**Standard-size hobby servo with position feedback**

**Who needs it and why**
- Builders of small robots, pan heads and models need to know where a joint really is, not only where it was told to go.
- It joins our range of actuators and runs on our own assembly lines at 200,000 a year. It is a cheap product, and cost decides between workable options.

**Performance**
- Travel 180 degrees, commanded by pulses of 600 to 2400 µs.
- Stall torque 0.29 N m at 4.8 V and 0.36 N m at 6 V. Payload 2.1 kg at 14 mm radius, likewise at stall.
- Speed 375 degrees per second at 6 V (60 degrees in 0.16 s).
- Holds 0.08 N m for minutes at a time.
- Play at the output arm under 1.5 degrees.
- Feedback: a voltage that follows the true output angle and changes by at least 1.5 V over the travel.
- A wrong command must not turn the output past its sensing range.

**Must fit**
- Frame cut-out 41.5 x 20.6 mm, with four fixings on 49.5 x 10 mm that need 4.6 mm holes. Only a soft lead exit may stand out from the end wall, by up to 4 mm.
- At most 30 mm deep below the mounting face, and 50 mm high in all with the arm on.
- Output: 25-tooth servo spline, 5.9 mm outside. The arm can be set in steps of 3 degrees or finer.
- Lead 300 mm long. Ground, supply and command go to three 0.64 mm square pins at 2.54 mm pitch; feedback goes to a pin of its own.

**Limits**
- Mass up to 50 g.
- Supply 4.8 to 6 V, at most 1 A.
- -15 to 70 °C, in dry or humid air. No rain or immersion.
- The gears can be reached and replaced with hand tools.

The designer's answer:

Heights count from the underside of the case. The long direction runs from the motor end to the cable end.

**1. What the ratings ask of the drive**

The worst steady load is a stall at 6 V, 0.36 N m. At 14 mm radius that is 0.36 / 0.014 = 26 N on the arm. The supply limit of 1 A leaves about 6 W, so the motor must be small and fast. I take a brushed 17 x 18 mm motor: 17,400 rpm, 2 mN m and 0.85 A at stall.
- Speed: 375 deg/s is 62.5 rpm, so the ratio is 17,400 / 62.5 = 278.
- Torque: 2 mN m x 278 x 0.65 efficiency = 0.36 N m. At 4.8 V it falls to 0.29 N m.

**2. Folding 278:1 into a 20 mm wide case**

- Three stages would need 6.5:1 each. A last wheel with module 0.6 and a 10-tooth pinion would then be 39 mm across, and the gear room is 17.9 mm wide.
- Four stages in a row have centres of 9 + 9 + 9 + 11.4 = 38.4 mm. That alone fills the 38.5 mm gear room and leaves no space for the wheels' own radii.
- I fold four stages back and forth over three axes. Gears 1 and 3 share a middle pin, and gear 2 turns above the motor. Output and motor are then only 20.4 mm apart.

The motor stands upright under a deck. Lying down it would need a right-angle mesh. The potentiometer fits beside it, under the output.

| Stage | Teeth | Module | Centres |
|---|---|---|---|
| Motor to gear 1 | 9:51 | 0.3 | 9.0 |
| Gear 1 to gear 2 | 10:50 | 0.3 | 9.0 |
| Gear 2 to gear 3 | 8:28 | 0.5 | 9.0 |
| Gear 3 to output | 10:28 | 0.6 | 11.4 |

The teeth get coarser as the torque rises.

**3. Carrying gear 2 over a spinning pinion**

Gear 2 needs a pin on the motor's own axis. A bridge on the deck covers the motor pinion and carries a post for that pin. Gear 2 is shaped like a top hat and drops over the bridge. Gear 1 reaches 1 mm under the post, so it is tilted by 22 degrees and swung in before its pin.

**4. Plastic teeth that must survive a stall**

Metal wheels would be stronger but dearer. The last mesh carries 0.36 / 0.0084 = 43 N over 3.7 mm of shared face. I estimate about 45 MPa at the tooth roots there and 43 MPa in the third stage, both to be tested. The last two gears therefore have glass fibre. Gear 2's pinion is plain acetal, which yields near 65 MPa in a warm room but near 40 MPa at 70 °C: it needs a stronger plastic or a wider face, unless the hot motor's weaker stall is shown to spare it.

No two gears of the same material mesh: brass runs on PA6, PA6 on acetal, acetal on PA6-GF30, and that on PBT-GF30. The output gear is PBT because it also holds a bearing and the sensor's shaft, and damp hardly changes its size.

**5. Room for the nylon gear to swell**

PA6 grows by about 0.7% in room air. On gear 1's pitch radius of 7.65 mm that is 0.054 mm, which takes 2 x 0.054 x tan 20° = 0.04 mm of backlash. An allowance of 0.05 mm would be nearly gone before any heat. I thin the wheel's teeth by a further 0.05 mm and sink them by 0.03 mm, for 0.12 mm in all. Sinking them also keeps the tips out of the pinion's roots.

**6. An output shaft that does not rock**

With 26 N on the arm, the upper bearing sees 25.7 x 14.7 / 7.55 = 50 N, and about 5 N more from the mesh. Plain plastic bores would wear there and add play. I use two 6 x 10 x 2.5 mm ball bearings. With a 3 mm wide one, the lip of the case above the outer ring would be only 0.15 mm thick at its inner edge.

Each outer ring is pressed in on the bench and each inner ring slides, so no fitting force crosses the balls. The lower ring slides on a hollow boss of the deck, and the sensor's shaft passes through it.

The gear pins are 1.5 mm hardened steel, held at both ends. The middle pin bends with about 117 N mm, or 350 MPa. Held only at its foot it would see 1,300 MPa.

**7. Reading the true angle**

A 5 k potentiometer sits directly under the output, and four crush ribs in the gear grip its flats without play. The same wiper serves the control loop and the feedback wire. A contactless sensor would not wear, but it adds a magnet and a chip. With 220 degrees of track on 2.5 V, the travel gives 2.5 x 180 / 220 = 2.0 V.

A tab on the output gear meets two ribs 10 degrees beyond each end of the travel, which is still on the track.

**8. Three case parts, split where the work happens**

- The top case has the flanges and the upper bearing, so the larger part of the arm's side load goes straight to the frame.
- The middle case has the deck, with gears above and motor below.
- The bottom cover gives access to the board.

Four 2 x 30 mm screws clamp all three and form their threads in the top case. The parts are PA6-GF30 with walls mostly 1.1 to 1.5 mm thick. Stepped lips align the seams.

**9. An arm that trims in small steps**

Spline teeth are 14.4 degrees apart, too coarse alone. Six arms on 25 teeth share no common factor, so choosing another arm trims the linkage in steps of 360 / 150 = 2.4 degrees.

**10. Lead and board**

One 0.8 mm FR4 board lies under the motor. The motor's tabs and the potentiometer's legs are soldered straight into it, so the only wires are the four of the lead. They leave through a rubber grommet that the lower seam pinches. Three end in the receiver plug and the fourth in a one-way plug.

The controller's program, not in the model yet, is to guard the motor and the supply:
- A long stall at 6 V would put 6 x 0.85 = 5.1 W of heat into the motor, which could burn a hand or start a fire. When the motor is driven hard and the wiper stands still, the controller cuts it to a third of its voltage until the arm reaches its place. At 6 V that leaves 5.1 / 9 = 0.57 W, and at 4.8 V the arm still holds 0.29 / 3 = 0.097 N m. The delay before the cut is to be found by test.
- A reversal straight from full speed would briefly draw up to about 2 x 0.85 = 1.7 A. The controller first shorts the motor to a stop. The braking current then runs round the motor and its bridge, not through the supply, and the restart from rest draws 0.85 A.

**Making**

- Case parts, arm and four gears: injection moulded. At 200,000 a year the tools pay, and bosses, hooks and stops come free. All pull along the output axis, without side cores; windows through the deck form the potentiometer's hooks.
- Core pins for bearing seats and gear bores are lapped to size after the first shots, since fits of 0.02 to 0.03 mm are finer than ordinary moulding.
- Motor pinion: turned from brass rod and hobbed on its bore.
- Gear pins: hardened and ground wire.
- Grommet: compression moulded. Label: die-cut film. Board: etched, populated and soldered.
- Bought: motor, potentiometer, bearings, screws, and the lead with its plugs and contacts.

**Assembly and service**

1. Press the pinion on the motor. Solder motor, potentiometer and the threaded lead to the board.
2. Push this unit and the grommet up into the middle case until the potentiometer snaps in. Drive two motor screws from above.
3. Swing in gear 1, press in both pins and add gear 2.
4. Add the output gear with its bearing, while a rod through the board backs the potentiometer. Gear 3 follows, because its wheel overlaps the output gear. Grease every gear.
5. Lower the top case with its bearing.
6. Trim 1500 µs to mid-travel from below. Close the cover and drive the four screws.
7. Add label and arm. The arm's screw comes loose in the pack and must be fitted for use.

For service, the arm and four screws come off and the top case lifts by hand.

**Check against the brief**

| Target | Verdict |
|---|---|
| Cut-out and fixings | met: 40.8 x 20.1 in 41.5 x 20.6 mm; 4.6 mm holes on 49.5 x 10 mm; grommet stands out 3.2 of 4 mm |
| 30 mm deep, 50 mm high | met: 26.2 and 45.4 mm, with screw heads and arm |
| 50 g | 43 g budgeted, 22 g of it bought parts; to be weighed |
| Stall torque and payload | to be tested; they rest on 65% efficiency |
| 375 deg/s | missed: 17,400 / 278 = 62.6 rpm is the bare motor's speed, and the drag of gears and sensor takes more than the 0.1 rpm to spare. The motor needs a faster winding, by how much is to be measured. The model that follows still lacks it, and that holds up its release. Stall current grows with the square of that speed, and the cold leaves it no room, so the controller must also hold it to 1 A |
| 0.08 N m held | to be tested; I expect a third of stall, 0.097 N m at 4.8 V |
| Play under 1.5 degrees | estimated a little over 1.2; to be tested |
| Travel, feedback, end stop | met: 180 degrees, 2.0 V against 1.5 V. The stops stand 10 degrees beyond, but the blow at full speed on tab, ribs and teeth is still to be worked out; that and the pulse scaling are to be tested |
| Arm steps, spline, plugs, lead | met: 2.4 degrees; 25 teeth on 5.9 mm, 2.54 mm plugs, 300 mm lead |
| 4.8 to 6 V, 1 A | open: a stall at 6 V draws 0.85 A in a warm room, but copper resists 14% less at -15 °C: 0.85 / 0.86 = 0.99 A, before the controller's own draw. The controller must limit it, and the faster winding is to be measured; a reversal draws no more than a stall, because the controller shorts the motor to a stop first, which slows reversals a little; to be tested |
| -15 to 70 °C, humid | open for gears 1 and 2, as told here; the rest to be tested |
| Gears replaceable | met for the four plastic gears, though gear 1 needs its pin pulled with pliers; missed for the brass pinion, as its motor is soldered in: the motor needs a plug, or the buyer must be asked if a spare drive unit will do |
| Cheap | not costed; to be priced before release |

**Trade-offs and open risks**

- At 70 °C in humid air the first mesh is nearly closed near the pinion's roots. Gear 1 needs a plastic that takes up less water, such as PBT, or more clearance.
- The seams have no gaskets.
- Once a stalled motor is cut back, a load above a third of stall can push the arm away; whether it may is still to be asked of the buyer.
- There is no fuse. A failed bridge could drive the motor into the stops and overheat it, which could burn a hand or start a fire. The board needs a resettable fuse that passes a short stall and trips on a long one. Until then, if the arm no longer obeys, the supply must be cut at once.
- The potentiometer's track wears.

design.py (build123d, millimetres) builds the pieces and their assembly, and ends with product, the parts list, where each made piece names the folder of its shop programs. Its other words: bodies: what moves as one, the first standing still; joins: how the copies of a body hold; joints: a tree, each at 0 in the pose drawn; couples: gears, screws, belts and cables; cables: drawn only; order: each copy with the way it comes from, and how far; show: about six seconds of the product at work; stands: false if it is held, hung or bolted down; mounted: what a wall, door or bench holds; yearly: how many are made in a year; spec: the ratings, loads, sizes and flows of such a product; turn: leaves its place by turning; drives: what moves each axis; tools: tool points with their payload; tolerances: datums, sizes and fits that matter, by piece. Part 1 of 2:

FILE: design.py
import math

from build123d import *


# Case. Heights count from its underside; y runs from the motor end to the cable end.
WIDTH, LENGTH, HEIGHT = 20.1, 40.8, 38
CORNER_R, EDGE_R, SHOULDER_CHAMFER, SEAM_CHAMFER = 1.1, 0.5, 0.5, 0.1
DRAFT = 0.5
COVER_SEAM, TOP_SEAM, SHOULDER, PLATFORM, LABEL_RIM = 4.5, 24.9, 33.7, 36, 36.3
PLATFORM_W, PLATFORM_END, LABEL_END = 17.8, -14.3, -1.8
BULGE_R, BULGE_TOP = 6.3, 35.8
DISC_D, STEP_D, STEP_TOP, COLLAR_D, COLLAR_BORE = 19.8, 13.2, 37.1, 11.2, 9.4
FLANGE_SPAN, FLANGE_W, FLANGE_T, FLANGE_R = 54.6, 18.4, 2.5, 1.5
MOUNT_PITCH, MOUNT_HOLE, MOUNT_SLOT = (10, 49.5), 4.6, 2.6  # standard-size servo bay, 49.5 x 10
RIB_W, RIB_ROOT, RIB_TIP = 1.3, 2.1, 0.9
LABEL_W, LABEL_L, LABEL_R, LABEL_T, LABEL_RECESS = 16, 10.2, 0.6, 0.1, 0.2
WALL, INSIDE_R = 1.2, 0.35
GEAR_ROOM = (17.9, 38.5)  # in the top case
LOWER_ROOM = (17.2, 38)  # under the deck
DECK_UNDER, DECK_TOP = 21.5, 23
LIP_H, LIP_W, LIP_INSET, LIP_LEAD_IN = 1, 0.8, 0.85, 0.3  # the upper lips hold the top case in line with the deck
LOWER_LIP_H, LOWER_LIP_W, LIP_PLAY = 0.6, 0.5, 0.1
SCREW_PITCH = (15.6, 36.2)
SCREW_D, SCREW_L, SCREW_HEAD_D, SCREW_HEAD_H, SCREW_RECESS = 2, 30, 3.8, 1.6, 0.3
SCREW_CLEAR, SCREW_PILOT, COLUMN_R = 2.2, 1.7, 2

# Fits on the diameter. The core pins and cavities that form them are lapped to size after the first shots
SEAT_PLAY, RUN_PLAY, SLIP, PIN_PRESS, BEARING_PRESS = 0.15, 0.03, 0.02, 0.015, 0.03
END_PLAY, GEAR_END_PLAY = 0.2, 0.15
# The seats of the potentiometer's body and shaft are RELIEF clear, and their crush ribs CRUSH tight
RELIEF, CRUSH, CRUSH_RIB_W, CRUSH_LEAD_IN = 0.1, 0.04, 0.5, 0.3

# Gear train, 278:1: module, pinion teeth, wheel teeth, profile shift of the pinion (the wheel's is its negative)
STAGES = [(0.3, 9, 51, 0.4), (0.3, 10, 50, 0.3), (0.5, 8, 28, 0.4), (0.6, 10, 28, 0.3)]
PRESSURE_ANGLE, ROOT_ROUND = 20, 0.45  # the height of the round root is in modules
STUB = (0, 0.1, 0.1, 0.1)  # moulded teeth are so many modules shorter at tip and root
BALANCE = (0, 0.05, 0, 0.1)  # modules of thickness that the pinion's teeth give to the wheel's, for equal strength
BACKLASH = 0.05  # off the wheels; with the fits it leaves the horn 1.2 degrees of play
# Gear 1 is drawn dry, as moulded. Its nylon grows with damp and warmth
SWELL_WHEEL, SWELL_PINION = 0.05, 0.03  # off the thickness of its teeth
SWELL_SHIFT = 0.1  # modules of further negative shift, which keep its wheel's tips out of the motor pinion's roots
CENTRES = [m * (pinion + wheel) / 2 for m, pinion, wheel, _ in STAGES]
RATIOS = [wheel / pinion for _, pinion, wheel, _ in STAGES]
OUTPUT_Y = 10.2
MIDDLE_Y = OUTPUT_Y - CENTRES[3]
MOTOR_Y = MIDDLE_Y - CENTRES[0]
FACES = (1, 2, 2.7, 4)  # face widths of the four wheels
GEAR1_Z, GEAR2_Z, GEAR3_Z, WHEEL3_Z, OUTPUT_Z = 23.3, 24.6, 26.9, 30.95, 26.6  # undersides
GEAR2_TOP, GEAR3_HUB_TOP = 33.7, 32.6  # thrust faces under the bosses of the top case
PIN_D, PIN_TOP, PIN_CHAMFER, PIN_LEAD_IN = 1.5, 35.2, 0.1, 0.2  # the pins load their seats with 13 MPa at most
LONG_PIN_L, SHORT_PIN_L, LONG_BOSS_D, SHORT_BOSS_D = 13.7, 9.5, 4, 3.2
GEAR_BORE = PIN_D + RUN_PLAY
BRIDGE_D, BRIDGE_UNDER, POST_D, POST_TOP = 7, 25.1, 4.4, 27.4  # carries gear 2 over the motor pinion
HAT_BORE, HAT_WALL, HAT_HUB_D = 7.5, 1.1, 5.6
GEAR3_RECESS, GEAR3_RECESS_DEPTH = 10.2, 1.2
BRIDGE_MOUTH, BRIDGE_ROOF, GEAR1_SWING = 0.8, 1, 22  # gear 1 is tilted by this angle to go under the bridge
PINION_Z, PINION_L, PINION_BORE, PINION_LEAD_IN = 23.1, 1.7, 1.5, 0.1
# Gears 1 to 3 have three pin gates each, sunk in the wheel and away from bore and thrust faces
GATES, GATE_D, GATE_RADII, DIMPLE_D, DIMPLE_DEPTH = 3, 0.7, (3.2, 4.9, 3.6), 1.6, 0.3

# Output shaft
BEARING_BORE, BEARING_OD, BEARING_W = 6, 10, 2.5  # MR106
BEARING_SEAT = BEARING_OD - BEARING_PRESS
UPPER_BEARING_Z, HUB_D, SHAFT_HOLE = 34.15, 6.8, 8.6
HUB_TOP = UPPER_BEARING_Z - END_PLAY
SPLINE_TEETH, SPLINE_D, SPLINE_ROOT, SPLINE_Z, SPLINE_TOP = 25, 5.9, 5.4, 37.6, 41.5  # 25T servo spline
HORN_PILOT, HORN_PILOT_L = 2.1, 7.3  # for a 2.6 x 8 thread-forming horn screw
TRAVEL, OVERTRAVEL = 180, 10
TAB_W, TAB_R, TAB_H, STOP_L, STOP_BUTTRESS = 2.4, 7.2, 3, 4, 2.8

# Star horn. It is pushed on the spline, which carries the torque; the screw that keeps it on in use comes loose in the pack.
HORN_TOP, HORN_T, HORN_ANGLE = 43.8, 2.5, 4
HORN_ARMS, HORN_HOLES, HORN_HOLE = 6, (8, 11, 14), 1.5
HORN_TIP_R, HORN_NOTCH_R, HORN_HUB_D = 2.35, 7.5, 8.8
HORN_GROOVE, HORN_GROOVE_DEPTH, HORN_RING_H = (7, 9.3), 0.9, 0.3
HORN_RECESS, HORN_RECESS_DEPTH, HORN_SCREW_HOLE = 5.9, 1.4, 2.9
SPLINE_PRESS = 0.04

# Motor and potentiometer
MOTOR_D, MOTOR_L, MOTOR_SHAFT, MOTOR_BOSS_D, MOTOR_BOSS_H = 17, 18, 1.5, 4.9, 1.4
MOTOR_KNURL_D = 1.54
MOTOR_SCREW_X, MOTOR_SCREW_D, MOTOR_SCREW_L, MOTOR_TAB_X = 5.3, 1.6, 4, 5.6
POT_Z, POT_W, POT_H, POT_BUSH_D, POT_BUSH_L, POT_SEAT_D = 19.5, 10, 4.5, 4.4, 3, 6.8
POT_SHAFT, POT_FLATS, POT_TOP, POT_SOCKET_TOP, POT_RIB_PITCH = 3.5, 2.4, 32.7, 33.2, 1.5
POT_LEG_X, POT_LEG_PITCH, POT_LEG_L = -4, 2.5, 13
CRADLE_W, CRADLE_H = 9, 7
CHEEK_L, CHEEK_T, CHEEK_GRIP, CHEEK_RIB_PITCH = 9, 1, 2.5, 7
HOOK_W, HOOK_T, HOOK_BARB, HOOK_RAMP, HOOK_WINDOW = 3, 0.8, 0.35, 1.1, 1.3  # each arm bends by 1% as the potentiometer passes
HOOK_PLAY = 0.2  # between the barbs and the seated potentiometer

# Board
BOARD_W, BOARD_ENDS, BOARD_T = 16.4, (-18.4, 17.8), 0.8
BOARD_TOP = DECK_UNDER - MOTOR_L
BOARD_RIB, BOARD_RIB_PITCH = (1.8, 0.8), (16.1, 13.5)
BOARD_NOTCH, BOARD_HOLE, TAB_HOLE, WIRE_HOLE, LEG_HOLE = (5.3, 15.6), 5.4, 1.6, 0.75, 1.1
ROD_HOLE = 2.6  # lets a rod push the potentiometer home, and back it while the output gear goes on
LEAD_PAD_ROWS = (13.1, 14.6)

# Lead, grommet and plugs
WIRE_D, LEAD_Z = 1.25, 4.65
GROMMET_W, GROMMET_H, GROMMET_NOSE = 7.4, 4.8, 3.2
HOOD_W, HOOD_H, HOOD_ARCH, HOOD_T = 8, 5, 0.9, 0.8
NECK_W, NECK_H, NECK_SQUEEZE, GROMMET_RIM = 6.8, 3.2, 0.5, 0.8
PLUG_PITCH, PLUG_L, PLUG_T, PLUG_CAVITY = 2.54, 14, 2.6, 1.8  # for headers with 0.64 square pins
LATCH_SPAN, LATCH_SUNK, PLUG_KEY, PLUG_KEY_L = (4.7, 10.3), 0.15, 0.6, 9
CONTACT_SPANS = (2, 8.6, 13.2)  # crimp barrel and socket box along the plug
PLUG_X, PLUG_Y = -14.3, 18
HANK_X, HANK_ENDS, HANK_R = -18.2, (7, 33), 7.2

BASE = SCREW_HEAD_H - SCREW_RECESS  # the case stands on its screw heads
UP = (Align.CENTER, Align.CENTER, Align.MIN)
DOWN = (Align.CENTER, Align.CENTER, Align.MAX)
SCREWS = [(i * SCREW_PITCH[0] / 2, j * SCREW_PITCH[1] / 2) for j in (-1, 1) for i in (-1, 1)]
LEAD_PADS = [((k - 1.5) * WIRE_D, LEAD_PAD_ROWS[k % 2]) for k in range(4)]
POT_PADS = [(POT_LEG_X, OUTPUT_Y + k * POT_LEG_PITCH) for k in (-1, 0, 1)]


def level(z):
    return Plane.XY.offset(z)


def lean(height):
    """What the draft takes off a wall over that height."""
    return height * math.tan(math.radians(DRAFT))


def polar(radius, degrees):
    return Vector(radius * math.cos(math.radians(degrees)), radius * math.sin(math.radians(degrees)))


def case_outline(inset=0):
    with BuildSketch() as outline:
        RectangleRounded(WIDTH - 2 * inset, LENGTH - 2 * inset, CORNER_R - inset)
    return outline.sketch


def drafted(outline, z, depth, angle=DRAFT):
    """The outline at height z, extruded up or down by depth and narrowing by the draft."""
    with BuildPart() as prism:
        extrude(level(z) * outline, abs(depth), dir=(0, 0, depth))
        sides = prism.faces().filter_by(Plane.XY, reverse=True)
        draft(sides, Plane((0, 0, z), z_dir=(0, 0, depth)), angle)
    return prism.part


def corner_columns():
    with BuildSketch() as columns:
        with GridLocations(SCREW_PITCH[0] + 4, SCREW_PITCH[1] + 4, 2, 2):
            RectangleRounded(4 + 2 * COLUMN_R, 4 + 2 * COLUMN_R, COLUMN_R)
    return columns.sketch


def room(width, length, mouth, depth, radius=INSIDE_R):
    """A room of the case from the height of its mouth, up or down by depth, with a screw column in each corner."""
    with BuildSketch() as outline:
        Rectangle(width, length)
        add(corner_columns(), mode=Mode.SUBTRACT)
        if radius:
            fillet([v for v in outline.vertices() if abs(v.X) > width / 2 - 0.01 or abs(v.Y) > length / 2 - 0.01], radius + 0.15)
    with BuildPart() as hollow:
        add(drafted(outline.sketch, mouth, depth))
        if radius:
            fillet(hollow.faces().sort_by(Axis.Z)[-1 if depth > 0 else 0].edges(), radius)
    return hollow.part


def disc(d, y=0):
    return Pos(0, y) * Face(Wire.make_circle(d / 2))


def lip_outline(width, length, thickness):
    """Four straight lips between the screw columns, their outsides width x length."""
    with BuildSketch() as outline:
        with GridLocations(width - thickness, 0, 2, 1):
            Rectangle(thickness, SCREW_PITCH[1] - 2 * (COLUMN_R + LIP_PLAY))
        with GridLocations(0, length - thickness, 1, 2):
            Rectangle(SCREW_PITCH[0] - 2 * (COLUMN_R + LIP_PLAY), thickness)
    return outline.sketch


def gear_outline(module, teeth, shift, tooth_at, stub, thinning):
    """Involute teeth with round roots, one of them pointing at tooth_at degrees."""
    alpha, pitch = math.radians(PRESSURE_ANGLE), module * teeth / 2
    base, tip, root = pitch * math.cos(alpha), pitch + module * (1 + shift - stub), pitch - module * (1.25 - shift - stub)
    thickness = module * (math.pi / 2 + 2 * shift * math.tan(alpha)) - thinning

    def half(radius):
        roll = math.acos(min(base / radius, 1))
        return math.degrees(thickness / 2 / pitch + math.tan(alpha) - alpha - math.tan(roll) + roll)

    start, step, edges = max(base, root + ROOT_ROUND * module), 360 / teeth, []
    for k in range(teeth):
        at = tooth_at + k * step
        for side in (-1, 1):
            flank = [polar(r, at + side * half(r)) for r in (start, 0.6 * start + 0.4 * tip, tip)]
            edges.append(Edge.make_three_point_arc(*flank))
        edges.append(Edge.make_line(polar(tip, at - half(tip)), polar(tip, at + half(tip))))
        edges.append(Edge.make_three_point_arc(flank[0], polar(root, at + step / 2), polar(start, at + step - half(start))))
    return Face(Wire(edges))


def pinion_outline(stage, toward, thinning=0):
    """That stage's pinion, with a tooth toward its wheel."""
    module, teeth, _, shift = STAGES[stage]
    return gear_outline(module, teeth, shift, toward, STUB[stage], module * BALANCE[stage] + thinning)


def wheel_outline(stage, toward, thinning=0, sunk=0):
    """That stage's wheel, with a gap toward its pinion."""
    module, _, teeth, shift = STAGES[stage]
    return gear_outline(module, teeth, -shift - sunk, toward + 180 / teeth, STUB[stage], BACKLASH - module * BALANCE[stage] + thinning)


def spline_outline(grow, tooth_at):
    step, corners = 360 / SPLINE_TEETH, []
    for k in range(SPLINE_TEETH):
        for d, part in ((SPLINE_ROOT, -0.38), (SPLINE_D, -0.14), (SPLINE_D, 0.14), (SPLINE_ROOT, 0.38)):
            corners.append(polar((d + grow) / 2, tooth_at + (k + part) * step))
    return Face(Wire.make_polygon(corners))


def flat_ribs(across, pitch, length):
    """Four ribs that grip two flats, from a seat's floor at z = 0 down to their lead-in."""
    crest, foot = (across - CRUSH) / 2, across / 2 + 2 * RELIEF
    with BuildPart() as ribs:
        with BuildSketch(Plane.XZ.offset(-pitch / 2), Plane.XZ.offset(pitch / 2)):
            Polygon((foot, 0), (crest, 0), (crest, 2 * CRUSH_LEAD_IN - length), (foot, -length), align=None)
            mirror(about=Plane.YZ)
        extrude(amount=CRUSH_RIB_W / 2, both=True)
    return ribs.part


def pot_shaft_outline(grow=0):
    with BuildSketch() as outline:
        Circle((POT_SHAFT + grow) / 2)
        Rectangle(POT_FLATS + grow, 2 * POT_SHAFT, mode=Mode.INTERSECT)
    return outline.sketch


def platform_outline(inset, start, end, round_end):
    """The raised part of the top case from y = start to end, with the disc round the output if asked."""
    with BuildSketch() as outline:
        with Locations((0, (start + end) / 2)):
            RectangleRounded(PLATFORM_W - 2 * inset, end - start, 0.5)
        if round_end:
            with Locations((0, OUTPUT_Y)):
                Circle(DISC_D / 2 - inset)
            fillet(outline.vertices().filter_by_position(Axis.Y, 0, OUTPUT_Y - 1), 2)
    return outline.sketch


def rounded_pad(outline, bottom, top, radius, taper=2):
    with BuildPart() as pad:
        add(drafted(outline, bottom, top - bottom, taper))
        fillet(pad.faces().sort_by(Axis.Z)[-1].edges(), radius)
    return pad.part


def grommet_notch(outward=1):
    with BuildPart() as notch:
        with BuildSketch(Plane.XZ.offset(-LENGTH / 2 - outward)):
            with Locations((0, LEAD_Z)):
                RectangleRounded(NECK_W, NECK_H, 1)
        extrude(amount=outward + 2)
    return notch.part


def make_top_case():
    flange_top, foot = TOP_SEAM + FLANGE_T, SHOULDER - 0.6
    with BuildPart() as case:
        add(drafted(case_outline(), TOP_SEAM, SHOULDER - TOP_SEAM))
        chamfer(case.faces().sort_by(Axis.Z)[-1].edges(), SHOULDER_CHAMFER)
        # Platform, label rim, the bulge over gear 2 and the steps round the output
        add(rounded_pad(platform_outline(0, LABEL_END - 2, OUTPUT_Y, True), foot, PLATFORM, 0.25))
        add(rounded_pad(platform_outline(-0.02, PLATFORM_END, LABEL_END, False), foot, LABEL_RIM, 0.2))
        add(rounded_pad(disc(2 * BULGE_R, MOTOR_Y), foot, BULGE_TOP, 0.2))
        add(rounded_pad(disc(STEP_D, OUTPUT_Y), foot, STEP_TOP, 0.25, DRAFT))
        add(rounded_pad(disc(COLLAR_D, OUTPUT_Y), PLATFORM, HEIGHT, 0.25, DRAFT))
        with BuildSketch(level(LABEL_RIM)):
            with Locations((0, (PLATFORM_END + LABEL_END) / 2)):
                RectangleRounded(LABEL_W + 0.3, LABEL_L + 0.3, 0.6)
        extrude(amount=-LABEL_RECESS, mode=Mode.SUBTRACT)
        # Mounting flanges with open holes, a root fillet and a rib each
        with BuildSketch(mode=Mode.PRIVATE) as flanges:
            RectangleRounded(FLANGE_W, FLANGE_SPAN, FLANGE_R)
        add(rounded_pad(flanges.sketch, TOP_SEAM, flange_top, 0.15, DRAFT))
        with BuildSketch(level(TOP_SEAM)):
            with GridLocations(*MOUNT_PITCH, 2, 2):
                Circle(MOUNT_HOLE / 2)
            with GridLocations(MOUNT_PITCH[0], FLANGE_SPAN, 2, 2):
                Rectangle(MOUNT_SLOT, MOUNT_HOLE)
        extrude(amount=FLANGE_T, mode=Mode.SUBTRACT)
        root = LENGTH / 2 - lean(FLANGE_T)
        with BuildSketch(Plane.YZ):
            with Locations((0, flange_top)):
                Rectangle(2 * (root + EDGE_R), EDGE_R, align=(Align.CENTER, Align.MIN))
            with Locations((-root - EDGE_R, flange_top + EDGE_R), (root + EDGE_R, flange_top + EDGE_R)):
                Circle(EDGE_R, mode=Mode.SUBTRACT)
        extrude(amount=WIDTH / 2 - CORNER_R, both=True)
        tip = FLANGE_SPAN / 2 - 0.05
        with BuildSketch(Plane.YZ):
            Polygon((-tip, flange_top - 0.3), (tip, flange_top - 0.3), (tip, flange_top + RIB_TIP), (root, flange_top + RIB_ROOT),
                    (-root, flange_top + RIB_ROOT), (-tip, flange_top + RIB_TIP), align=None)
        extrude(amount=RIB_W / 2, both=True)
        # Gear room and the rebate for the lips
        add(room(*GEAR_ROOM, TOP_SEAM, SHOULDER - WALL - TOP_SEAM), mode=Mode.SUBTRACT)
        rebate = 2 * (LIP_INSET - SLIP)
        add(room(WIDTH - rebate, LENGTH - rebate, TOP_SEAM, LIP_H + END_PLAY, 0), mode=Mode.SUBTRACT)
        with BuildSketch(level(SHOULDER - WALL)):
            add(platform_outline(WALL, PLATFORM_END + WALL, OUTPUT_Y, True))
            with Locations((0, MOTOR_Y)):
                Circle(BULGE_R - WALL)
        extrude(amount=PLATFORM - SHOULDER, taper=1, mode=Mode.SUBTRACT)
        # Bearing pocket and pin seats
        ceiling = PLATFORM - WALL
        with Locations((0, OUTPUT_Y, HUB_TOP)):
            Cylinder(BEARING_OD / 2 + WALL, ceiling - HUB_TOP, align=UP)
        for y, gear_top, boss_d in ((MIDDLE_Y, GEAR3_HUB_TOP, LONG_BOSS_D), (MOTOR_Y, GEAR2_TOP, SHORT_BOSS_D)):
            mouth, seat = gear_top + GEAR_END_PLAY, (PIN_D + SLIP) / 2
            with Locations((0, y, mouth)):
                Cylinder(boss_d / 2, ceiling - mouth, align=UP)
                Cylinder(seat, PIN_TOP + END_PLAY - mouth, align=UP, mode=Mode.SUBTRACT)
                Cone(seat + 1.5 * PIN_LEAD_IN, seat, PIN_LEAD_IN, align=UP, mode=Mode.SUBTRACT)
        # Two buttressed stop ribs for the tab of the output gear
        for side in (-1, 1):
            with BuildSketch(level(ceiling)):
                with Locations(Location((0, OUTPUT_Y), 90 + side * (TRAVEL / 2 + OVERTRAVEL))):
                    with Locations((BEARING_OD / 2 + 0.3, side * TAB_W / 2)):
                        corner = (Align.MIN, Align.MIN if side > 0 else Align.MAX)
                        Rectangle(STOP_L, WALL, align=corner)
                        Rectangle(WALL, STOP_BUTTRESS, align=corner)
            extrude(amount=OUTPUT_Z + FACES[3] + 0.4 - ceiling, taper=DRAFT)
        with Locations((0, OUTPUT_Y, HUB_TOP)):
            Cylinder(BEARING_SEAT / 2, BEARING_W + END_PLAY, align=UP, mode=Mode.SUBTRACT)
            Cone(BEARING_SEAT / 2 + 0.3, BEARING_SEAT / 2, 0.3, align=UP, mode=Mode.SUBTRACT)
            Cylinder(SHAFT_HOLE / 2, HEIGHT, align=UP, mode=Mode.SUBTRACT)
        with Locations((0, OUTPUT_Y, SPLINE_Z - 0.3)):
            Cylinder(COLLAR_BORE / 2, HEIGHT, align=UP, mode=Mode.SUBTRACT)
        # Pilot holes of the case screws
        with Locations(*[(x, y, TOP_SEAM) for x, y in SCREWS]):
            depth = SHOULDER - WALL - TOP_SEAM
            Cone(SCREW_PILOT / 2 + lean(depth / 2), SCREW_PILOT / 2 - lean(depth / 2), depth, align=UP, mode=Mode.SUBTRACT)
            Cone(SCREW_CLEAR / 2, SCREW_PILOT / 2, 0.4, align=UP, mode=Mode.SUBTRACT)
    return case.part


def lower_room(z):
    """Width and length of the room under the deck at that height."""
    return [size + 2 * lean(DECK_UNDER - z) for size in LOWER_ROOM]


def upper_lips():
    with BuildPart() as lips:
        extrude(level(TOP_SEAM) * lip_outline(WIDTH - 2 * LIP_INSET, LENGTH - 2 * LIP_INSET, LIP_W), LIP_H, dir=(0, 0, 1))
        tops = lips.edges().group_by(Axis.Z)[-1]
        sides, ends = tops.group_by(Axis.X), tops.group_by(Axis.Y)
        chamfer(sides[0] + sides[-1] + ends[0] + ends[-1], LIP_LEAD_IN)
    return lips.part


def strip(width, start, end):
    with BuildSketch() as outline:
        with Locations((0, (start + end) / 2)):
            Rectangle(width, end - start)
    return outline.sketch


def about_output(part, angle=0):
    """The part and its opposite, round the output axis."""
    with BuildPart() as pair:
        with Locations((0, OUTPUT_Y)):
            with PolarLocations(0, 2, angle):
                add(part)
    return pair.part


def hook_windows():
    """The ways through the deck for the steel that forms the inner faces and barbs of the potentiometer's hooks."""
    depth = DECK_TOP - POT_Z + POT_H + HOOK_PLAY
    face = (POT_W + SEAT_PLAY) / 2 + lean(depth)
    return about_output(drafted(strip(HOOK_W + 0.6, face - HOOK_WINDOW, face), DECK_TOP, -depth))


def pot_hooks():
    """Two posts with a ramp each; the windows leave an arm and a barb of them."""
    catch, barb, back = POT_Z - POT_H - HOOK_PLAY, POT_W / 2 - HOOK_BARB, (POT_W + SEAT_PLAY) / 2 + HOOK_T
    slack = lean(DECK_UNDER - catch)
    with BuildPart() as hook:
        add(drafted(strip(HOOK_W, barb - slack, back + slack), DECK_UNDER, catch - HOOK_RAMP - DECK_UNDER))
        tip = hook.edges().filter_by(Axis.X).group_by(Axis.Z)[0].sort_by(Axis.Y)[0]
        chamfer(tip, 1.5 * HOOK_BARB, HOOK_RAMP - 0.2, reference=hook.faces().sort_by(Axis.Z)[0])
    return about_output(hook.part)


def make_middle_case():
    deck = DECK_TOP - DECK_UNDER
    with BuildPart() as case:
        add(drafted(case_outline(), TOP_SEAM, COVER_SEAM - TOP_SEAM))
        ends = case.faces().sort_by(Axis.Z)
        chamfer(ends[0].edges() + ends[-1].edges(), SEAM_CHAMFER)
        # Room for motor and board, the sunk gear deck and the lips of both seams
        add(room(*lower_room(COVER_SEAM), COVER_SEAM, DECK_UNDER - COVER_SEAM), mode=Mode.SUBTRACT)
        sunk = 2 * (LIP_INSET + LIP_W)
        add(room(WIDTH - sunk, LENGTH - sunk, TOP_SEAM, DECK_TOP - TOP_SEAM), mode=Mode.SUBTRACT)
        add(upper_lips())
        width, length = lower_room(COVER_SEAM)
        extrude(level(COVER_SEAM) * lip_outline(width + 2 * LOWER_LIP_W, length + 2 * LOWER_LIP_W, LOWER_LIP_W), LOWER_LIP_H, dir=(0, 0, -1))
        add(grommet_notch(), mode=Mode.SUBTRACT)
        # Cradle beside the motor
        with BuildSketch(mode=Mode.PRIVATE) as cradle:
            with Locations((0, MOTOR_Y)):
                Rectangle(CRADLE_W, MOTOR_D, align=(Align.CENTER, Align.MIN))
                Circle(MOTOR_D / 2 + 0.15 + WALL, mode=Mode.INTERSECT)
                Circle(MOTOR_D / 2 + 0.15, mode=Mode.SUBTRACT)
        add(drafted(cradle.sketch, DECK_UNDER, -CRADLE_H))
        # The potentiometer lies on a ring seat, between two ribbed cheeks that keep it from turning and two hooks
        add(drafted(disc(POT_SEAT_D, OUTPUT_Y), DECK_UNDER, POT_Z - DECK_UNDER))
        cheek_h = DECK_UNDER - POT_Z + CHEEK_GRIP
        cheek = strip(CHEEK_L, (POT_W + RELIEF) / 2, (POT_W + RELIEF) / 2 + CHEEK_T)
        add(about_output(drafted(cheek, DECK_UNDER, -cheek_h), 90))
        with Locations((0, OUTPUT_Y, DECK_UNDER)):
            add(flat_ribs(POT_W, CHEEK_RIB_PITCH, cheek_h))
        add(pot_hooks())
        add(hook_windows(), mode=Mode.SUBTRACT)
        # Hollow boss on which the lower bearing's inner ring slides, with its cross ribs
        with Locations((0, OUTPUT_Y, DECK_TOP)):
            Box(WIDTH - sunk, 1, 0.8, align=UP)
        add(drafted(disc(BEARING_BORE + 0.7, OUTPUT_Y), DECK_TOP, OUTPUT_Z - DECK_TOP))
        with Locations((0, OUTPUT_Y, OUTPUT_Z)):
            Cylinder((BEARING_BORE - SLIP) / 2, BEARING_W - 0.2, align=UP)
            chamfer(case.edges().filter_by(GeomType.CIRCLE).group_by(Axis.Z)[-1], 0.3)
        add(drafted(disc(POT_SHAFT + 0.4, OUTPUT_Y), DECK_UNDER, 8), mode=Mode.SUBTRACT)
        with Locations((0, OUTPUT_Y, POT_Z)):
            Cylinder((POT_BUSH_D + SEAT_PLAY) / 2, POT_BUSH_L, align=UP, mode=Mode.SUBTRACT)
            Cone(POT_BUSH_D / 2 + 0.3, POT_BUSH_D / 2, 0.3, align=UP, mode=Mode.SUBTRACT)
        # Bridge over the motor pinion, open toward gear 1
        with BuildSketch(level(DECK_TOP)):
            with Locations((0, MOTOR_Y)):
                Circle(BRIDGE_D / 2)
            with Locations((0, MOTOR_Y + BRIDGE_MOUTH)):
                Rectangle(BRIDGE_D + 1, BRIDGE_D, align=(Align.CENTER, Align.MIN), mode=Mode.SUBTRACT)
        extrude(amount=BRIDGE_UNDER + BRIDGE_ROOF - DECK_TOP, taper=1)
        with Locations((0, MOTOR_Y, BRIDGE_UNDER)):
            Cylinder(POST_D / 2, POST_TOP - BRIDGE_UNDER, align=UP)
        add(motor_well(), mode=Mode.SUBTRACT)
        # Thrust pad of gear 1, press seats of the pins (the long one stands on the cradle) and motor screw holes
        with Locations((0, MIDDLE_Y, DECK_TOP)):
            Cylinder(SHORT_BOSS_D / 2, GEAR1_Z - DECK_TOP, align=UP)
        for y, top, pin in ((MIDDLE_Y, GEAR1_Z, LONG_PIN_L), (MOTOR_Y, POST_TOP, SHORT_PIN_L)):
            seat = (PIN_D - PIN_PRESS) / 2
            with Locations((0, y, top)):
                Cylinder(seat, top - PIN_TOP + pin, align=DOWN, mode=Mode.SUBTRACT)
                Cone(seat, seat + PIN_LEAD_IN, PIN_LEAD_IN, align=DOWN, mode=Mode.SUBTRACT)
        with Locations((-MOTOR_SCREW_X, MOTOR_Y, DECK_UNDER), (MOTOR_SCREW_X, MOTOR_Y, DECK_UNDER)):
            Cylinder(MOTOR_SCREW_D / 2 + 0.1, deck, align=UP, mode=Mode.SUBTRACT)
        # The case screws' holes are cored from both ends
        half = (TOP_SEAM - COVER_SEAM) / 2
        with Locations(*[(x, y, COVER_SEAM + half) for x, y in SCREWS]):
            Cone(SCREW_CLEAR / 2, SCREW_CLEAR / 2 + lean(half), half, align=UP, mode=Mode.SUBTRACT)
            Cone(SCREW_CLEAR / 2 + lean(half), SCREW_CLEAR / 2, half, align=DOWN, mode=Mode.SUBTRACT)
    return case.part


def motor_well():
    """The room for the motor's boss and pinion, through the deck and up to the bridge."""
    radius = (MOTOR_BOSS_D + SLIP) / 2
    with BuildPart() as well:
        with BuildSketch(Plane.XZ.offset(-MOTOR_Y)):
            Polygon((0, DECK_UNDER), (radius + 0.3, DECK_UNDER), (radius, DECK_UNDER + 0.3), (radius, DECK_TOP),
                    (radius - 0.18, BRIDGE_UNDER), (0, BRIDGE_UNDER), align=None)
        revolve(axis=Axis((0, MOTOR_Y, 0), (0, 0, 1)))
    return well.part


def make_bottom_cover():
    width, length = lower_room(COVER_SEAM)
    with BuildPart() as cover:
        add(drafted(case_outline(lean(TOP_SEAM - COVER_SEAM)), COVER_SEAM, -COVER_SEAM))
        fillet(cover.faces().sort_by(Axis.Z)[0].edges(), EDGE_R)
        extrude(corner_columns(), SCREW_RECESS, dir=(0, 0, 1), mode=Mode.SUBTRACT)  # corner recesses for the screw heads
        # Room under the board, rebate for the lips, and the ribs that back the board
        add(room(width - 0.2, length - 0.2, COVER_SEAM, WALL - COVER_SEAM), mode=Mode.SUBTRACT)
        rebate = 2 * (LOWER_LIP_W + LIP_PLAY)
        add(room(width + rebate, length + rebate, COVER_SEAM, -LOWER_LIP_H - END_PLAY, 0), mode=Mode.SUBTRACT)
        with BuildSketch(level(WALL)):
            with GridLocations(*BOARD_RIB_PITCH, 2, 3):
                Rectangle(*BOARD_RIB)
        extrude(amount=BOARD_TOP - BOARD_T - END_PLAY - WALL)
        add(grommet_notch(), mode=Mode.SUBTRACT)
        with Locations(*SCREWS):
            Cone(SCREW_CLEAR / 2, SCREW_CLEAR / 2 + lean(COVER_SEAM), COVER_SEAM, align=UP, mode=Mode.SUBTRACT)
    return cover.part


def make_label():
    with BuildPart() as label:
        with BuildSketch():
            RectangleRounded(LABEL_W, LABEL_L, LABEL_R)
        extrude(amount=LABEL_T)
    return label.part


def make_horn():
    height = HORN_TOP - SPLINE_Z
    tip, notch = Vector(HORN_HOLES[-1], 0), polar(HORN_NOTCH_R, 180 / HORN_ARMS)
    reach = notch - tip
    touch = tip + polar(HORN_TIP_R, math.degrees(math.atan2(reach.Y, reach.X) - math.acos(HORN_TIP_R / reach.length)))
    with BuildPart() as horn:
        with BuildSketch() as arm:
            with BuildLine():
                Polyline((touch.X, -touch.Y), (notch.X, -notch.Y), (0, 0), notch, touch)
                ThreePointArc(touch, tip + (HORN_TIP_R, 0), (touch.X, -touch.Y))
            make_face()
        with BuildSketch(level(height - HORN_T), mode=Mode.PRIVATE) as star:
            with PolarLocations(0, HORN_ARMS):
                add(arm.sketch)
        extrude(star.sketch, HORN_T, dir=(0, 0, 1))
        fillet(horn.faces().sort_by(Axis.Z)[-1].edges(), 0.2)
        add(drafted(disc(HORN_HUB_D), height - HORN_T, HORN_T - height))
        with BuildSketch(level(height), mode=Mode.PRIVATE) as holes:
            for radius in HORN_HOLES:
                with PolarLocations(radius, HORN_ARMS):
                    Circle(HORN_HOLE / 2)
        extrude(holes.sketch, HORN_T, dir=(0, 0, -1), mode=Mode.SUBTRACT)
        # Groove, raised ring, recess and hole for the horn screw
        with BuildSketch(level(height), mode=Mode.PRIVATE) as groove:
            Circle(HORN_GROOVE[1] / 2)
            Circle(HORN_GROOVE[0] / 2, mode=Mode.SUBTRACT)
        extrude(groove.sketch, HORN_GROOVE_DEPTH, dir=(0, 0, -1), mode=Mode.SUBTRACT)
        with Locations((0, 0, height)):
            Cylinder(HORN_GROOVE[0] / 2, HORN_RING_H, align=UP)
        with Locations((0, 0, height + HORN_RING_H)):
            CounterBoreHole(HORN_SCREW_HOLE / 2, HORN_RECESS / 2, HORN_RECESS_DEPTH)
        fillet(horn.edges().group_by(Axis.Z)[-1], 0.2)
        fillet(horn.edges().filter_by(GeomType.CIRCLE).filter_by(lambda e: abs(e.radius - HORN_HUB_D / 2) < 0.01), 0.5)
        # 25T spline socket with its lead-in
        add(drafted(spline_outline(-SPLINE_PRESS, 0), 0, SPLINE_TOP - SPLINE_Z), mode=Mode.SUBTRACT)
        Cone(SPLINE_D / 2 + 0.1, SPLINE_ROOT / 2 - 0.15, 0.5, align=UP, mode=Mode.SUBTRACT)
    return horn.part


def make_pinion():
    with BuildPart() as pinion:
        extrude(pinion_outline(0, 90), PINION_L, dir=(0, 0, 1))
        Hole(PINION_BORE / 2)
        Cone(PINION_BORE / 2 + PINION_LEAD_IN, PINION_BORE / 2, PINION_LEAD_IN, align=UP, mode=Mode.SUBTRACT)
    return pinion.part


def gate_dimples(radius):
    with BuildPart() as dimples:
        with PolarLocations(radius, GATES):
            Cone(DIMPLE_D / 2, DIMPLE_D / 2 - 0.15, DIMPLE_DEPTH, align=UP)
    return dimples.part


def make_first_gear():
    height = GEAR3_Z - GEAR1_Z
    with BuildPart() as gear:
        extrude(wheel_outline(0, -90, SWELL_WHEEL, SWELL_SHIFT), FACES[0], dir=(0, 0, 1))
        extrude(level(FACES[0]) * pinion_outline(1, -90, SWELL_PINION), height - FACES[0], dir=(0, 0, 1))
        Hole(GEAR_BORE / 2)
        Cone(GEAR_BORE / 2 + PIN_LEAD_IN, GEAR_BORE / 2, PIN_LEAD_IN, align=UP, mode=Mode.SUBTRACT)
        add(gate_dimples(GATE_RADII[0]), mode=Mode.SUBTRACT)
    return gear.part


def make_second_gear():
    hollow, pinion, height = (z - GEAR2_Z for z in (POST_TOP, WHEEL3_Z - 0.25, GEAR2_TOP))
    with BuildPart() as gear:
        extrude(wheel_outline(1, 90), FACES[1], dir=(0, 0, 1))
        # The hat covers the bridge of the middle case; a hub on it lengthens the bore and backs the pinion's teeth.
        with BuildSketch(level(FACES[1])):
            Circle(HAT_BORE / 2 + HAT_WALL)
        extrude(amount=hollow + HAT_WALL - FACES[1], taper=1)
        fillet(gear.edges().group_by(Axis.Z)[-1], 0.4)
        add(drafted(disc(HAT_HUB_D), hollow + HAT_WALL, pinion - hollow - HAT_WALL))
        extrude(level(pinion) * pinion_outline(2, 90), height - pinion, dir=(0, 0, 1))
        with BuildSketch():
            Circle(HAT_BORE / 2)
        extrude(amount=hollow, taper=1, mode=Mode.SUBTRACT)
        Hole(GEAR_BORE / 2)
        with Locations((0, 0, hollow)):
            Cone(GEAR_BORE / 2 + PIN_LEAD_IN, GEAR_BORE / 2, PIN_LEAD_IN, align=UP, mode=Mode.SUBTRACT)
        add(gate_dimples(GATE_RADII[1]), mode=Mode.SUBTRACT)
    return gear.part


def make_third_gear():
    wheel = WHEEL3_Z - GEAR3_Z
    with BuildPart() as gear:
        extrude(pinion_outline(3, 90), wheel, dir=(0, 0, 1))
        extrude(level(wheel) * wheel_outline(2, -90), FACES[2], dir=(0, 0, 1))
        # The wheel is cored out inside its rim. The long boss of the top case reaches into it, down to a low thrust hub.
        with Locations((0, 0, wheel + FACES[2])):
            Cylinder(GEAR3_RECESS / 2, GEAR3_RECESS_DEPTH, align=DOWN, mode=Mode.SUBTRACT)
        with Locations((0, 0, wheel)):
            Cylinder(SHORT_BOSS_D / 2, GEAR3_HUB_TOP - WHEEL3_Z, align=UP)
        Hole(GEAR_BORE / 2)
        Cone(GEAR_BORE / 2 + PIN_LEAD_IN, GEAR_BORE / 2, PIN_LEAD_IN, align=UP, mode=Mode.SUBTRACT)
    return gear.part


def make_output_gear():
    shoulder, spline, top = (z - OUTPUT_Z for z in (HUB_TOP, SPLINE_Z, SPLINE_TOP))
    journal, recess, socket = (BEARING_BORE - SLIP) / 2, BEARING_SEAT / 2, POT_SOCKET_TOP - OUTPUT_Z
    with BuildPart() as gear:
        extrude(wheel_outline(3, -90), FACES[3], dir=(0, 0, 1))
        # Hub, journal on which the upper bearing slides, and 25T spline
        with BuildSketch(Plane.XZ):
            Polygon((0, FACES[3]), (HUB_D / 2 + 0.1, FACES[3]), (HUB_D / 2, shoulder), (journal, shoulder), (journal, spline),
                    (0, spline), align=None)
        revolve(axis=Axis.Z)
        add(drafted(spline_outline(0, HORN_ANGLE), spline, top - spline))
        with BuildSketch(Plane.XZ):
            Polygon((SPLINE_ROOT / 2 - 0.1, top), (SPLINE_D / 2 + 0.05, top - 0.4), (SPLINE_D / 2 + 0.05, top), align=None)
        revolve(axis=Axis.Z, mode=Mode.SUBTRACT)
        with Locations((0, TAB_R / 2, FACES[3])):
            Box(TAB_W, TAB_R, TAB_H, align=UP)  # stop tab
        # Recess of the lower bearing, relieved over its inner ring
        with BuildSketch(Plane.XZ):
            Polygon((0, 0), (recess + 0.3, 0), (recess, 0.3), (recess, BEARING_W), (recess - 0.7, BEARING_W),
                    (recess - 0.9, BEARING_W + 0.2), (0, BEARING_W + 0.2), align=None)
        revolve(axis=Axis.Z, mode=Mode.SUBTRACT)
        # Socket for the potentiometer with its lead-in; four ribs hold the flats without play
        mouth = BEARING_W + 0.2
        extrude(pot_shaft_outline(RELIEF), socket, dir=(0, 0, 1), mode=Mode.SUBTRACT)
        loft([level(mouth) * pot_shaft_outline(1), level(mouth + 0.5) * pot_shaft_outline()], mode=Mode.SUBTRACT)
        with Locations((0, 0, socket)):
            add(flat_ribs(POT_FLATS, POT_RIB_PITCH, socket - mouth - 0.5))
        # Pilot hole of the horn screw
        with Locations((0, 0, top)):
            Cone(HORN_PILOT / 2 - lean(HORN_PILOT_L), HORN_PILOT / 2, HORN_PILOT_L, align=DOWN, mode=Mode.SUBTRACT)
            Cone(HORN_PILOT / 2 - 0.05, HORN_PILOT / 2 + 0.3, 0.35, align=DOWN, mode=Mode.SUBTRACT)
    return gear.part


def gear_pin(length):
    with BuildPart() as pin:
        Cylinder(PIN_D / 2, length, align=UP)
        chamfer(pin.edges().filter_by(GeomType.CIRCLE), PIN_CHAMFER)
    return pin.part


def make_long_pin():
    return gear_pin(LONG_PIN_L)


def make_short_pin():
    return gear_pin(SHORT_PIN_L)


def wire_slot():
    with BuildSketch() as slot:
        SlotOverall(4 * WIRE_D + 0.05, WIRE_D + 0.05)
    return slot.sketch


def make_grommet():
    """Its origin is the middle of the wire slot, in the case's outer face; the nose points to +y."""
    wall = LENGTH / 2 - lean(TOP_SEAM - COVER_SEAM) - lower_room(COVER_SEAM)[1] / 2 + 0.15
    with BuildPart() as grommet:
        with BuildSketch(Plane.XZ.offset(-HOOD_T)):
            RectangleRounded(GROMMET_W, GROMMET_H, 2)
        with BuildSketch(Plane.XZ.offset(-GROMMET_NOSE)):
            RectangleRounded(GROMMET_W - 0.4, GROMMET_H - 1.2, 1.5)
        loft()
        fillet(grommet.faces().sort_by(Axis.Y)[-1].edges(), 0.3)
        # Flange with an arched top, against the case
        with BuildSketch(Plane.XZ) as hood:
            with BuildLine():
                left, right = (-HOOD_W / 2, HOOD_H / 2), (HOOD_W / 2, HOOD_H / 2)
                Polyline(left, (left[0], -left[1]), (right[0], -right[1]), right)
                ThreePointArc(right, (0, HOOD_H / 2 + HOOD_ARCH), left)
            make_face()
            fillet(hood.vertices(), 0.6)
        extrude(amount=HOOD_T, dir=(0, 1, 0))
        # Neck in the case's notch and rim behind the wall
        with BuildSketch(Plane.XZ):
            RectangleRounded(NECK_W + NECK_SQUEEZE / 2, NECK_H + NECK_SQUEEZE, 1)  # the seam pinches it on the wires
        extrude(amount=wall)
        with BuildSketch(Plane.XZ.offset(wall)):
            RectangleRounded(NECK_W + 1.4, NECK_H + 1.4, 1.5)
        extrude(amount=GROMMET_RIM)
        with BuildSketch(Plane.XZ):
            add(wire_slot())
        extrude(amount=GROMMET_NOSE + 1, both=True, mode=Mode.SUBTRACT)
    return grommet.part


def board_outline():
    with BuildSketch() as outline:
        with Locations((0, sum(BOARD_ENDS) / 2)):
            Rectangle(BOARD_W, BOARD_ENDS[1] - BOARD_ENDS[0])
        with GridLocations(2 * BOARD_NOTCH[0] + 6, 2 * BOARD_NOTCH[1] + 6, 2, 2):
            RectangleRounded(6, 6, 1.5, mode=Mode.SUBTRACT)
    return outline.sketch


def make_board():
    with BuildPart() as board:
        extrude(board_outline(), BOARD_T, dir=(0, 0, 1))
        with Locations((0, MOTOR_Y)):
            Hole(BOARD_HOLE / 2)
        with Locations((-MOTOR_TAB_X, MOTOR_Y), (MOTOR_TAB_X, MOTOR_Y)):
            Hole(TAB_HOLE / 2)
        with Locations((0, OUTPUT_Y)):
            Hole(ROD_HOLE / 2)
        with Locations(*LEAD_PADS):
            Hole(WIRE_HOLE / 2)
        with Locations(*POT_PADS):
            Hole(LEG_HOLE / 2)
    return board.part


def make_motor_can():
    with BuildPart() as can:
        Cylinder(MOTOR_D / 2, MOTOR_L - 1.5, align=DOWN)
        fillet(can.edges().group_by(Axis.Z)[-1], 0.7)
        Cylinder(MOTOR_D / 2 - 0.4, MOTOR_L, align=DOWN)  # brush cap
        Cylinder(MOTOR_BOSS_D / 2, MOTOR_BOSS_H, align=UP)
        chamfer(can.edges().group_by(Axis.Z)[-1], 0.3)
        with Locations((0, 0, -MOTOR_L)):
            Cylinder(MOTOR_BOSS_D / 2, 1.5, align=DOWN)  # rear bearing
            with GridLocations(2 * MOTOR_TAB_X, 0, 2, 1):
                Box(0.3, 1.4, 1.5, align=DOWN)  # terminals
        with Locations((0, 0, -MOTOR_L)):
            Cylinder(MOTOR_SHAFT / 2 + 0.02, 2 * MOTOR_L, align=UP, mode=Mode.SUBTRACT)
            with Locations((0, 0, 3)):
                Cylinder(5.8, 11.5, align=UP, mode=Mode.SUBTRACT)  # room between the magnets
        with GridLocations(2 * MOTOR_SCREW_X, 0, 2, 1):
            Cylinder(MOTOR_SCREW_D / 2, 3, align=DOWN, mode=Mode.SUBTRACT)
    return can.part


def make_motor_rotor():
    with BuildPart() as rotor:
        with Locations((0, 0, -MOTOR_L)):
            Cylinder(MOTOR_SHAFT / 2, MOTOR_L + PINION_Z + PINION_L - DECK_UNDER, align=UP)
            chamfer(rotor.edges().group_by(Axis.Z)[-1], 0.15)
            with Locations((0, 0, MOTOR_L + PINION_Z - DECK_UNDER + 0.2)):
                Cylinder(MOTOR_KNURL_D / 2, PINION_L - 0.4, align=UP)  # knurled end
            with Locations((0, 0, 3.1)):
                Cylinder(1.8, 11.3, align=UP)  # commutator and spacer
            with Locations((0, 0, 6)):
                Cylinder(5.5, 7.5, align=UP)  # armature
    return rotor.part


def make_pot_body():
    with BuildPart() as body:
        with BuildSketch():
            RectangleRounded(POT_W, POT_W, 0.6)
        extrude(amount=-POT_H)
        Cylinder(POT_BUSH_D / 2, POT_BUSH_L - 0.1, align=UP)
        with Locations((POT_LEG_X, 0, -POT_H)):
            with GridLocations(0, POT_LEG_PITCH, 1, 3):
                Box(0.3, 0.9, POT_LEG_L, align=DOWN)  # legs
        with Locations((0, 0, -3)):
            Cylinder(POT_SHAFT / 2 + 0.02, 2 * POT_H, align=UP, mode=Mode.SUBTRACT)
            Cylinder(3.7, 1.6, align=UP, mode=Mode.SUBTRACT)
    return body.part


def make_pot_shaft():
    with BuildPart() as shaft:
        extrude(pot_shaft_outline(), POT_TOP - POT_Z, dir=(0, 0, 1))
        chamfer(shaft.edges().group_by(Axis.Z)[-1], 0.3)
        with Locations((0, 0, -2.95)):
            Cylinder(POT_SHAFT / 2, 2.95 + OUTPUT_Z + 2 - POT_Z, align=UP)
            Cylinder(3.5, 1.5, align=UP)  # wiper carrier
    return shaft.part


def bearing_ring(bore, outside):
    with BuildPart() as ring:
        Cylinder(outside / 2, BEARING_W, align=UP)
        Hole(bore / 2)
        chamfer(ring.edges().filter_by(GeomType.CIRCLE), 0.1)
    return ring.part


def make_inner_ring():
    with BuildPart() as ring:
        add(bearing_ring(BEARING_BORE, 7.2))
        with Locations((0, 0, BEARING_W / 2)):
            Cylinder(4.2, 0.4)
            Cylinder(3.4, 0.4, mode=Mode.SUBTRACT)
            with PolarLocations(3.9, 11):
                Sphere(0.55)
    return ring.part


def make_outer_ring():
    return bearing_ring(8.95, BEARING_OD)


def cross_head_screw(d, length, head_d, head_h):
    with BuildPart() as screw:
        Cylinder(head_d / 2, head_h, align=UP)
        fillet(screw.edges().group_by(Axis.Z)[-1], 0.55 * head_h)
        Cylinder(d / 2, length, align=DOWN)
        chamfer(screw.edges().group_by(Axis.Z)[0], 0.15 * d)
        with BuildSketch(level(head_h)):
            Rectangle(d, 0.25 * d)
            Rectangle(0.25 * d, d)
        extrude(amount=-0.7 * head_h, taper=8, mode=Mode.SUBTRACT)
    return screw.part


def make_case_screw():
    return cross_head_screw(SCREW_D, SCREW_L, SCREW_HEAD_D, SCREW_HEAD_H)


def make_motor_screw():
    return cross_head_screw(MOTOR_SCREW_D, MOTOR_SCREW_L, 3.2, 1.3)

def plug_housing(ways):
    """The wires enter at y = 0, the header's pins at y = PLUG_L."""
    width = ways * PLUG_PITCH + 0.1
    with BuildPart() as housing:
        Box(width, PLUG_L, PLUG_T, align=(Align.CENTER, Align.MIN, Align.MIN))
        with Locations((0, sum(LATCH_SPAN) / 2, PLUG_T)):
            Box(width, LATCH_SPAN[1] - LATCH_SPAN[0], LATCH_SUNK, align=DOWN, mode=Mode.SUBTRACT)  # the latches lie under the face
        if ways > 1:
            with BuildSketch(Plane.XZ.offset(-PLUG_L)):
                with GridLocations(width, 0, 2, 1):
                    RegularPolygon(PLUG_KEY, 4)
            extrude(amount=PLUG_KEY_L, mode=Mode.SUBTRACT)  # two bevels key it in the receiver
        with GridLocations(PLUG_PITCH, 0, ways, 1):
            with Locations((0, 0, PLUG_T / 2)):
                Box(PLUG_CAVITY, CONTACT_SPANS[2], PLUG_CAVITY, align=(Align.CENTER, Align.MIN, Align.CENTER), mode=Mode.SUBTRACT)
                Box(1, PLUG_L, 1, align=(Align.CENTER, Align.MIN, Align.CENTER), mode=Mode.SUBTRACT)
            with Locations((0, 9.4, PLUG_T)):
                Box(PLUG_CAVITY, 1.8, 1, mode=Mode.SUBTRACT)  # latch window
            with Locations((-0.8, 7, PLUG_T), (0.8, 7, PLUG_T)):
                Box(0.2, 3, 1, mode=Mode.SUBTRACT)  # slits beside the latch
    return housing.part


def make_servo_plug():
    return plug_housing(3)


def make_feedback_plug():
    return plug_housing(1)


def make_contact():
    barrel, box, mouth = CONTACT_SPANS
    with BuildPart() as contact:
        with BuildSketch(Plane.XZ.offset(-box)):
            Rectangle(PLUG_CAVITY, PLUG_CAVITY)
            Rectangle(0.7, 0.7, mode=Mode.SUBTRACT)
        extrude(amount=box - mouth)
        with BuildSketch(Plane.XZ.offset(-barrel)):
            Circle(0.85)
            Circle(0.65, mode=Mode.SUBTRACT)
        extrude(amount=barrel - box)  # crimp barrel
    return contact.part


def at(x, y, z):
    """A point of the case, above the floor."""
    return (x, y, BASE + z)


SERVO_PLUG = Location((PLUG_X, PLUG_Y, 1.5 * PLUG_PITCH + 0.05), (0, -90, 0)) * Pos(0, 0, -PLUG_T / 2)
FEEDBACK_PLUG = Location((PLUG_X - PLUG_T - 0.2, PLUG_Y, 0))

if __name__ == "__main__":
    case_screw, motor_screw, contact = make_case_screw(), make_motor_screw(), make_contact()
    inner_ring, outer_ring = make_inner_ring(), make_outer_ring()
    assembly = Compound(children=[
        Location(at(0, 0, 0)) * make_middle_case(),  # Middle case-1
        Location(at(0, 0, 0)) * make_top_case(),  # Top case-1
        Location(at(0, 0, 0)) * make_bottom_cover(),  # Bottom cover-1
        *[Location(at(x, y, SCREW_RECESS), (180, 0, 0)) * case_screw for x, y in SCREWS],  # Case screw
        Location(at(0, (PLATFORM_END + LABEL_END) / 2, LABEL_RIM - LABEL_RECESS)) * make_label(),  # Label-1
        Location(at(0, OUTPUT_Y, SPLINE_Z), HORN_ANGLE) * make_horn(),  # Star horn-1
        Location(at(0, OUTPUT_Y, OUTPUT_Z)) * make_output_gear(),  # Output gear-1
        *[Location(at(0, OUTPUT_Y, z)) * inner_ring for z in (OUTPUT_Z, UPPER_BEARING_Z)],  # Bearing inner ring
        *[Location(at(0, OUTPUT_Y, z)) * outer_ring for z in (OUTPUT_Z, UPPER_BEARING_Z)],  # Bearing outer ring
        Location(at(0, MIDDLE_Y, GEAR3_Z)) * make_third_gear(),  # Third gear-1
        Location(at(0, MOTOR_Y, GEAR2_Z)) * make_second_gear(),  # Second gear-1
        Location(at(0, MIDDLE_Y, GEAR1_Z)) * make_first_gear(),  # First gear-1
        Location(at(0, MIDDLE_Y, PIN_TOP - LONG_PIN_L)) * make_long_pin(),  # Long pin-1
        Location(at(0, MOTOR_Y, PIN_TOP - SHORT_PIN_L)) * make_short_pin(),  # Short pin-1
        Location(at(0, MOTOR_Y, PINION_Z)) * make_pinion(),  # Motor pinion-1
        Location(at(0, MOTOR_Y, DECK_UNDER)) * make_motor_can(),  # Motor can-1
        Location(at(0, MOTOR_Y, DECK_UNDER)) * make_motor_rotor(),  # Motor rotor-1
        *[Location(at(x, MOTOR_Y, DECK_TOP)) * motor_screw for x in (-MOTOR_SCREW_X, MOTOR_SCREW_X)],  # Motor screw
        Location(at(0, OUTPUT_Y, POT_Z)) * make_pot_body(),  # Potentiometer-1
        Location(at(0, OUTPUT_Y, POT_Z)) * make_pot_shaft(),  # Potentiometer shaft-1
        Location(at(0, 0, BOARD_TOP - BOARD_T)) * make_board(),  # Board-1
        Location(at(0, LENGTH / 2 - lean(TOP_SEAM - COVER_SEAM) + 0.03, LEAD_Z)) * make_grommet(),  # Grommet-1
        SERVO_PLUG * make_servo_plug(),  # Servo plug-1
        *[SERVO_PLUG * Pos(k * PLUG_PITCH, 0, PLUG_T / 2) * contact for k in (-1, 0, 1)],  # Servo plug contact
        FEEDBACK_PLUG * make_feedback_plug(),  # Feedback plug-1
        FEEDBACK_PLUG * Pos(0, 0, PLUG_T / 2) * contact,  # Feedback plug contact-1
    ])

MOTOR = "small brushed DC motor 17 x 18, 6 V, 17400 rpm, 2 mN m and 0.85 A at stall, knurled 1.5 shaft"
POT = "servo potentiometer 10 mm, 5k linear, 220 deg, flatted 3.5 shaft, 13 mm board legs"
BEARING = "ball bearing MR106 6 x 10 x 2.5, open"
PLUG_3 = "servo plug, 3-way 2.54 mm housing with crimp socket contacts, 3 A"
PLUG_1 = "jumper plug, 1-way 2.54 mm housing with crimp socket contact, 3 A"
GREASE = "silicone grease for plastic gears, NLGI 2, -40 to 150 C"
Z = [0, 0, 1]


def thread(male, d, pitch, length, x=0):
    return {"male": male, "d": d, "pitch": pitch, "from": [x, 0, 0], "to": [x, 0, -length]}


def hinge(name, moves, y, z):
    return {"name": name, "type": "hinge", "on": "case", "moves": moves, "at": at(0, y, z), "axis": Z}


def station(x, y, z, heading, slope=0):
    return ["case", [x, y, z], [*tuple(polar(1, heading))[:2], slope]]


def lead_wire(k, finish):
    """Wire k of the lead (0 is the loose green one): from its pad through the grommet, round the hank and into its contact."""
    side, pile = (k - 1.5) * WIRE_D, (k + 0.5) * WIRE_D
    way = [station(*at(*LEAD_PADS[k], LEAD_Z), 90)]
    way += [station(*at(side, y, LEAD_Z), 90) for y in (LENGTH / 2 - 2.2, LENGTH / 2 + GROMMET_NOSE)]
    if k:
        way += [station(side + 1.2, 33, 4.2, 83, -0.2), station(side + 3, 46, 2.4 + 0.3 * side, 83),
                station(-2.5, 53.5 + 0.5 * side, 2.6 + 0.85 * side, 180)]
    else:
        way += [station(-0.9, 34, 1.6, 72, -0.35), station(3.4, 42, pile, 58), station(7.2, 50, pile, 85), station(-2.5, 56, pile, 195)]
    way += [station(-18, 46, pile, 218), station(HANK_X - HANK_R, HANK_ENDS[1], pile, 270)]
    for half in range(5):  # two and a half turns, each inside the last
        far = half % 2
        out, end = 2 * far - 1, HANK_ENDS[far]
        radius, centre = HANK_R - half * WIRE_D / 2, HANK_X + far * WIRE_D / 2
        way += [station(centre + out * radius, end, pile, out * 90), station(centre, end + out * radius, pile, 90 + out * 90),
                station(centre - out * radius, end, pile, -out * 90)]
    contact = (SERVO_PLUG * Pos((k - 2) * PLUG_PITCH, 0, PLUG_T / 2) if k else FEEDBACK_PLUG * Pos(0, 0, PLUG_T / 2)).position
    way += [station(contact.X, contact.Y + depth, contact.Z, 90) for depth in (0, 4)]
    return {"d": WIRE_D, "finish": finish, "through": way}


def stripped_end(k):
    """The bare conductor of wire k, soldered through its hole."""
    ends = [at(*LEAD_PADS[k], z) for z in (LEAD_Z, BOARD_TOP - BOARD_T - 0.3)]
    return {"d": 0.5, "finish": "tin", "through": [["case", end, [0, 0, -1]] for end in ends]}


def put(*copies, way=1, travel=20):
    return {"put": list(copies), "from": [0, 0, way], "travel": travel}


product = {
    "name": "Standard analog servo with position feedback",
    "yearly": 200000,
    "pieces": {
        "Top case": {"folder": "top_case", "material": "PA6-GF30", "finish": "#2a2b2c plastic"},
        "Middle case": {"folder": "middle_case", "material": "PA6-GF30", "finish": "#2a2b2c plastic"},
        "Bottom cover": {"folder": "bottom_cover", "material": "PA6-GF30", "finish": "#2a2b2c plastic"},
        "Label": {"folder": "label", "material": "PET", "finish": "#c9ccd0 plastic"},
        "Star horn": {"folder": "star_horn", "material": "PA6", "finish": "#222324 plastic"},
        "Output gear": {"folder": "output_gear", "material": "PBT-GF30", "finish": "white plastic"},
        "Third gear": {"folder": "third_gear", "material": "PA6-GF30", "finish": "white plastic"},
        "Second gear": {"folder": "second_gear", "material": "acetal (POM)", "finish": "white plastic"},
        "First gear": {"folder": "first_gear", "material": "PA6", "finish": "white plastic"},
        "Motor pinion": {"folder": "motor_pinion", "material": "brass C360", "finish": "brass"},
        "Long pin": {"folder": "long_pin", "material": "bearing steel 100Cr6", "finish": "steel"},
        "Short pin": {"folder": "short_pin", "material": "bearing steel 100Cr6", "finish": "steel"},
        "Grommet": {"folder": "grommet", "material": "rubber NBR", "finish": "black rubber"},
        "Board": {"folder": "board", "material": "FR4", "finish": "green plastic"},
        "Motor can": {"bought": MOTOR, "material": "steel", "finish": "zinc steel", "grams": 12,
                      "threads": [thread(False, MOTOR_SCREW_D, 0.35, 3, x) for x in (-MOTOR_SCREW_X, MOTOR_SCREW_X)]},
        "Motor rotor": {"bought": MOTOR, "material": "steel", "finish": "copper", "grams": 4},
        "Potentiometer": {"bought": POT, "material": "PBT-GF30", "finish": "black plastic", "grams": 1.2},
        "Potentiometer shaft": {"bought": POT, "material": "acetal (POM)", "finish": "black plastic", "grams": 0.3},
        "Bearing inner ring": {"bought": BEARING, "material": "bearing steel 100Cr6", "finish": "steel", "grams": 0.3},
        "Bearing outer ring": {"bought": BEARING, "material": "bearing steel 100Cr6", "finish": "steel", "grams": 0.3},
        "Case screw": {"bought": "thread-forming pan head screw 2 x 30, cross recess", "material": "steel", "finish": "blackened steel",
                       "grams": 0.7, "threads": [{**thread(True, SCREW_D, -0.6, SCREW_L), "from": [0, 0, 9 - SCREW_L]}]},
        "Motor screw": {"bought": "ISO7045 M1.6x4"},  # ordered with a thread-locking patch
        "Servo plug": {"bought": PLUG_3, "material": "PBT-GF30", "finish": "black plastic", "grams": 0.25},
        "Servo plug contact": {"bought": PLUG_3, "material": "phosphor bronze", "finish": "brass", "grams": 0.08},
        "Feedback plug": {"bought": PLUG_1, "material": "PBT-GF30", "finish": "black plastic", "grams": 0.1},
        "Feedback plug contact": {"bought": PLUG_1, "material": "phosphor bronze", "finish": "brass", "grams": 0.08},
    },
    "tolerances": {"Motor pinion": {"features": [{"at": [0, 0, PINION_L / 2], "size": "H9"}]}},  # the bore grips the motor's knurl
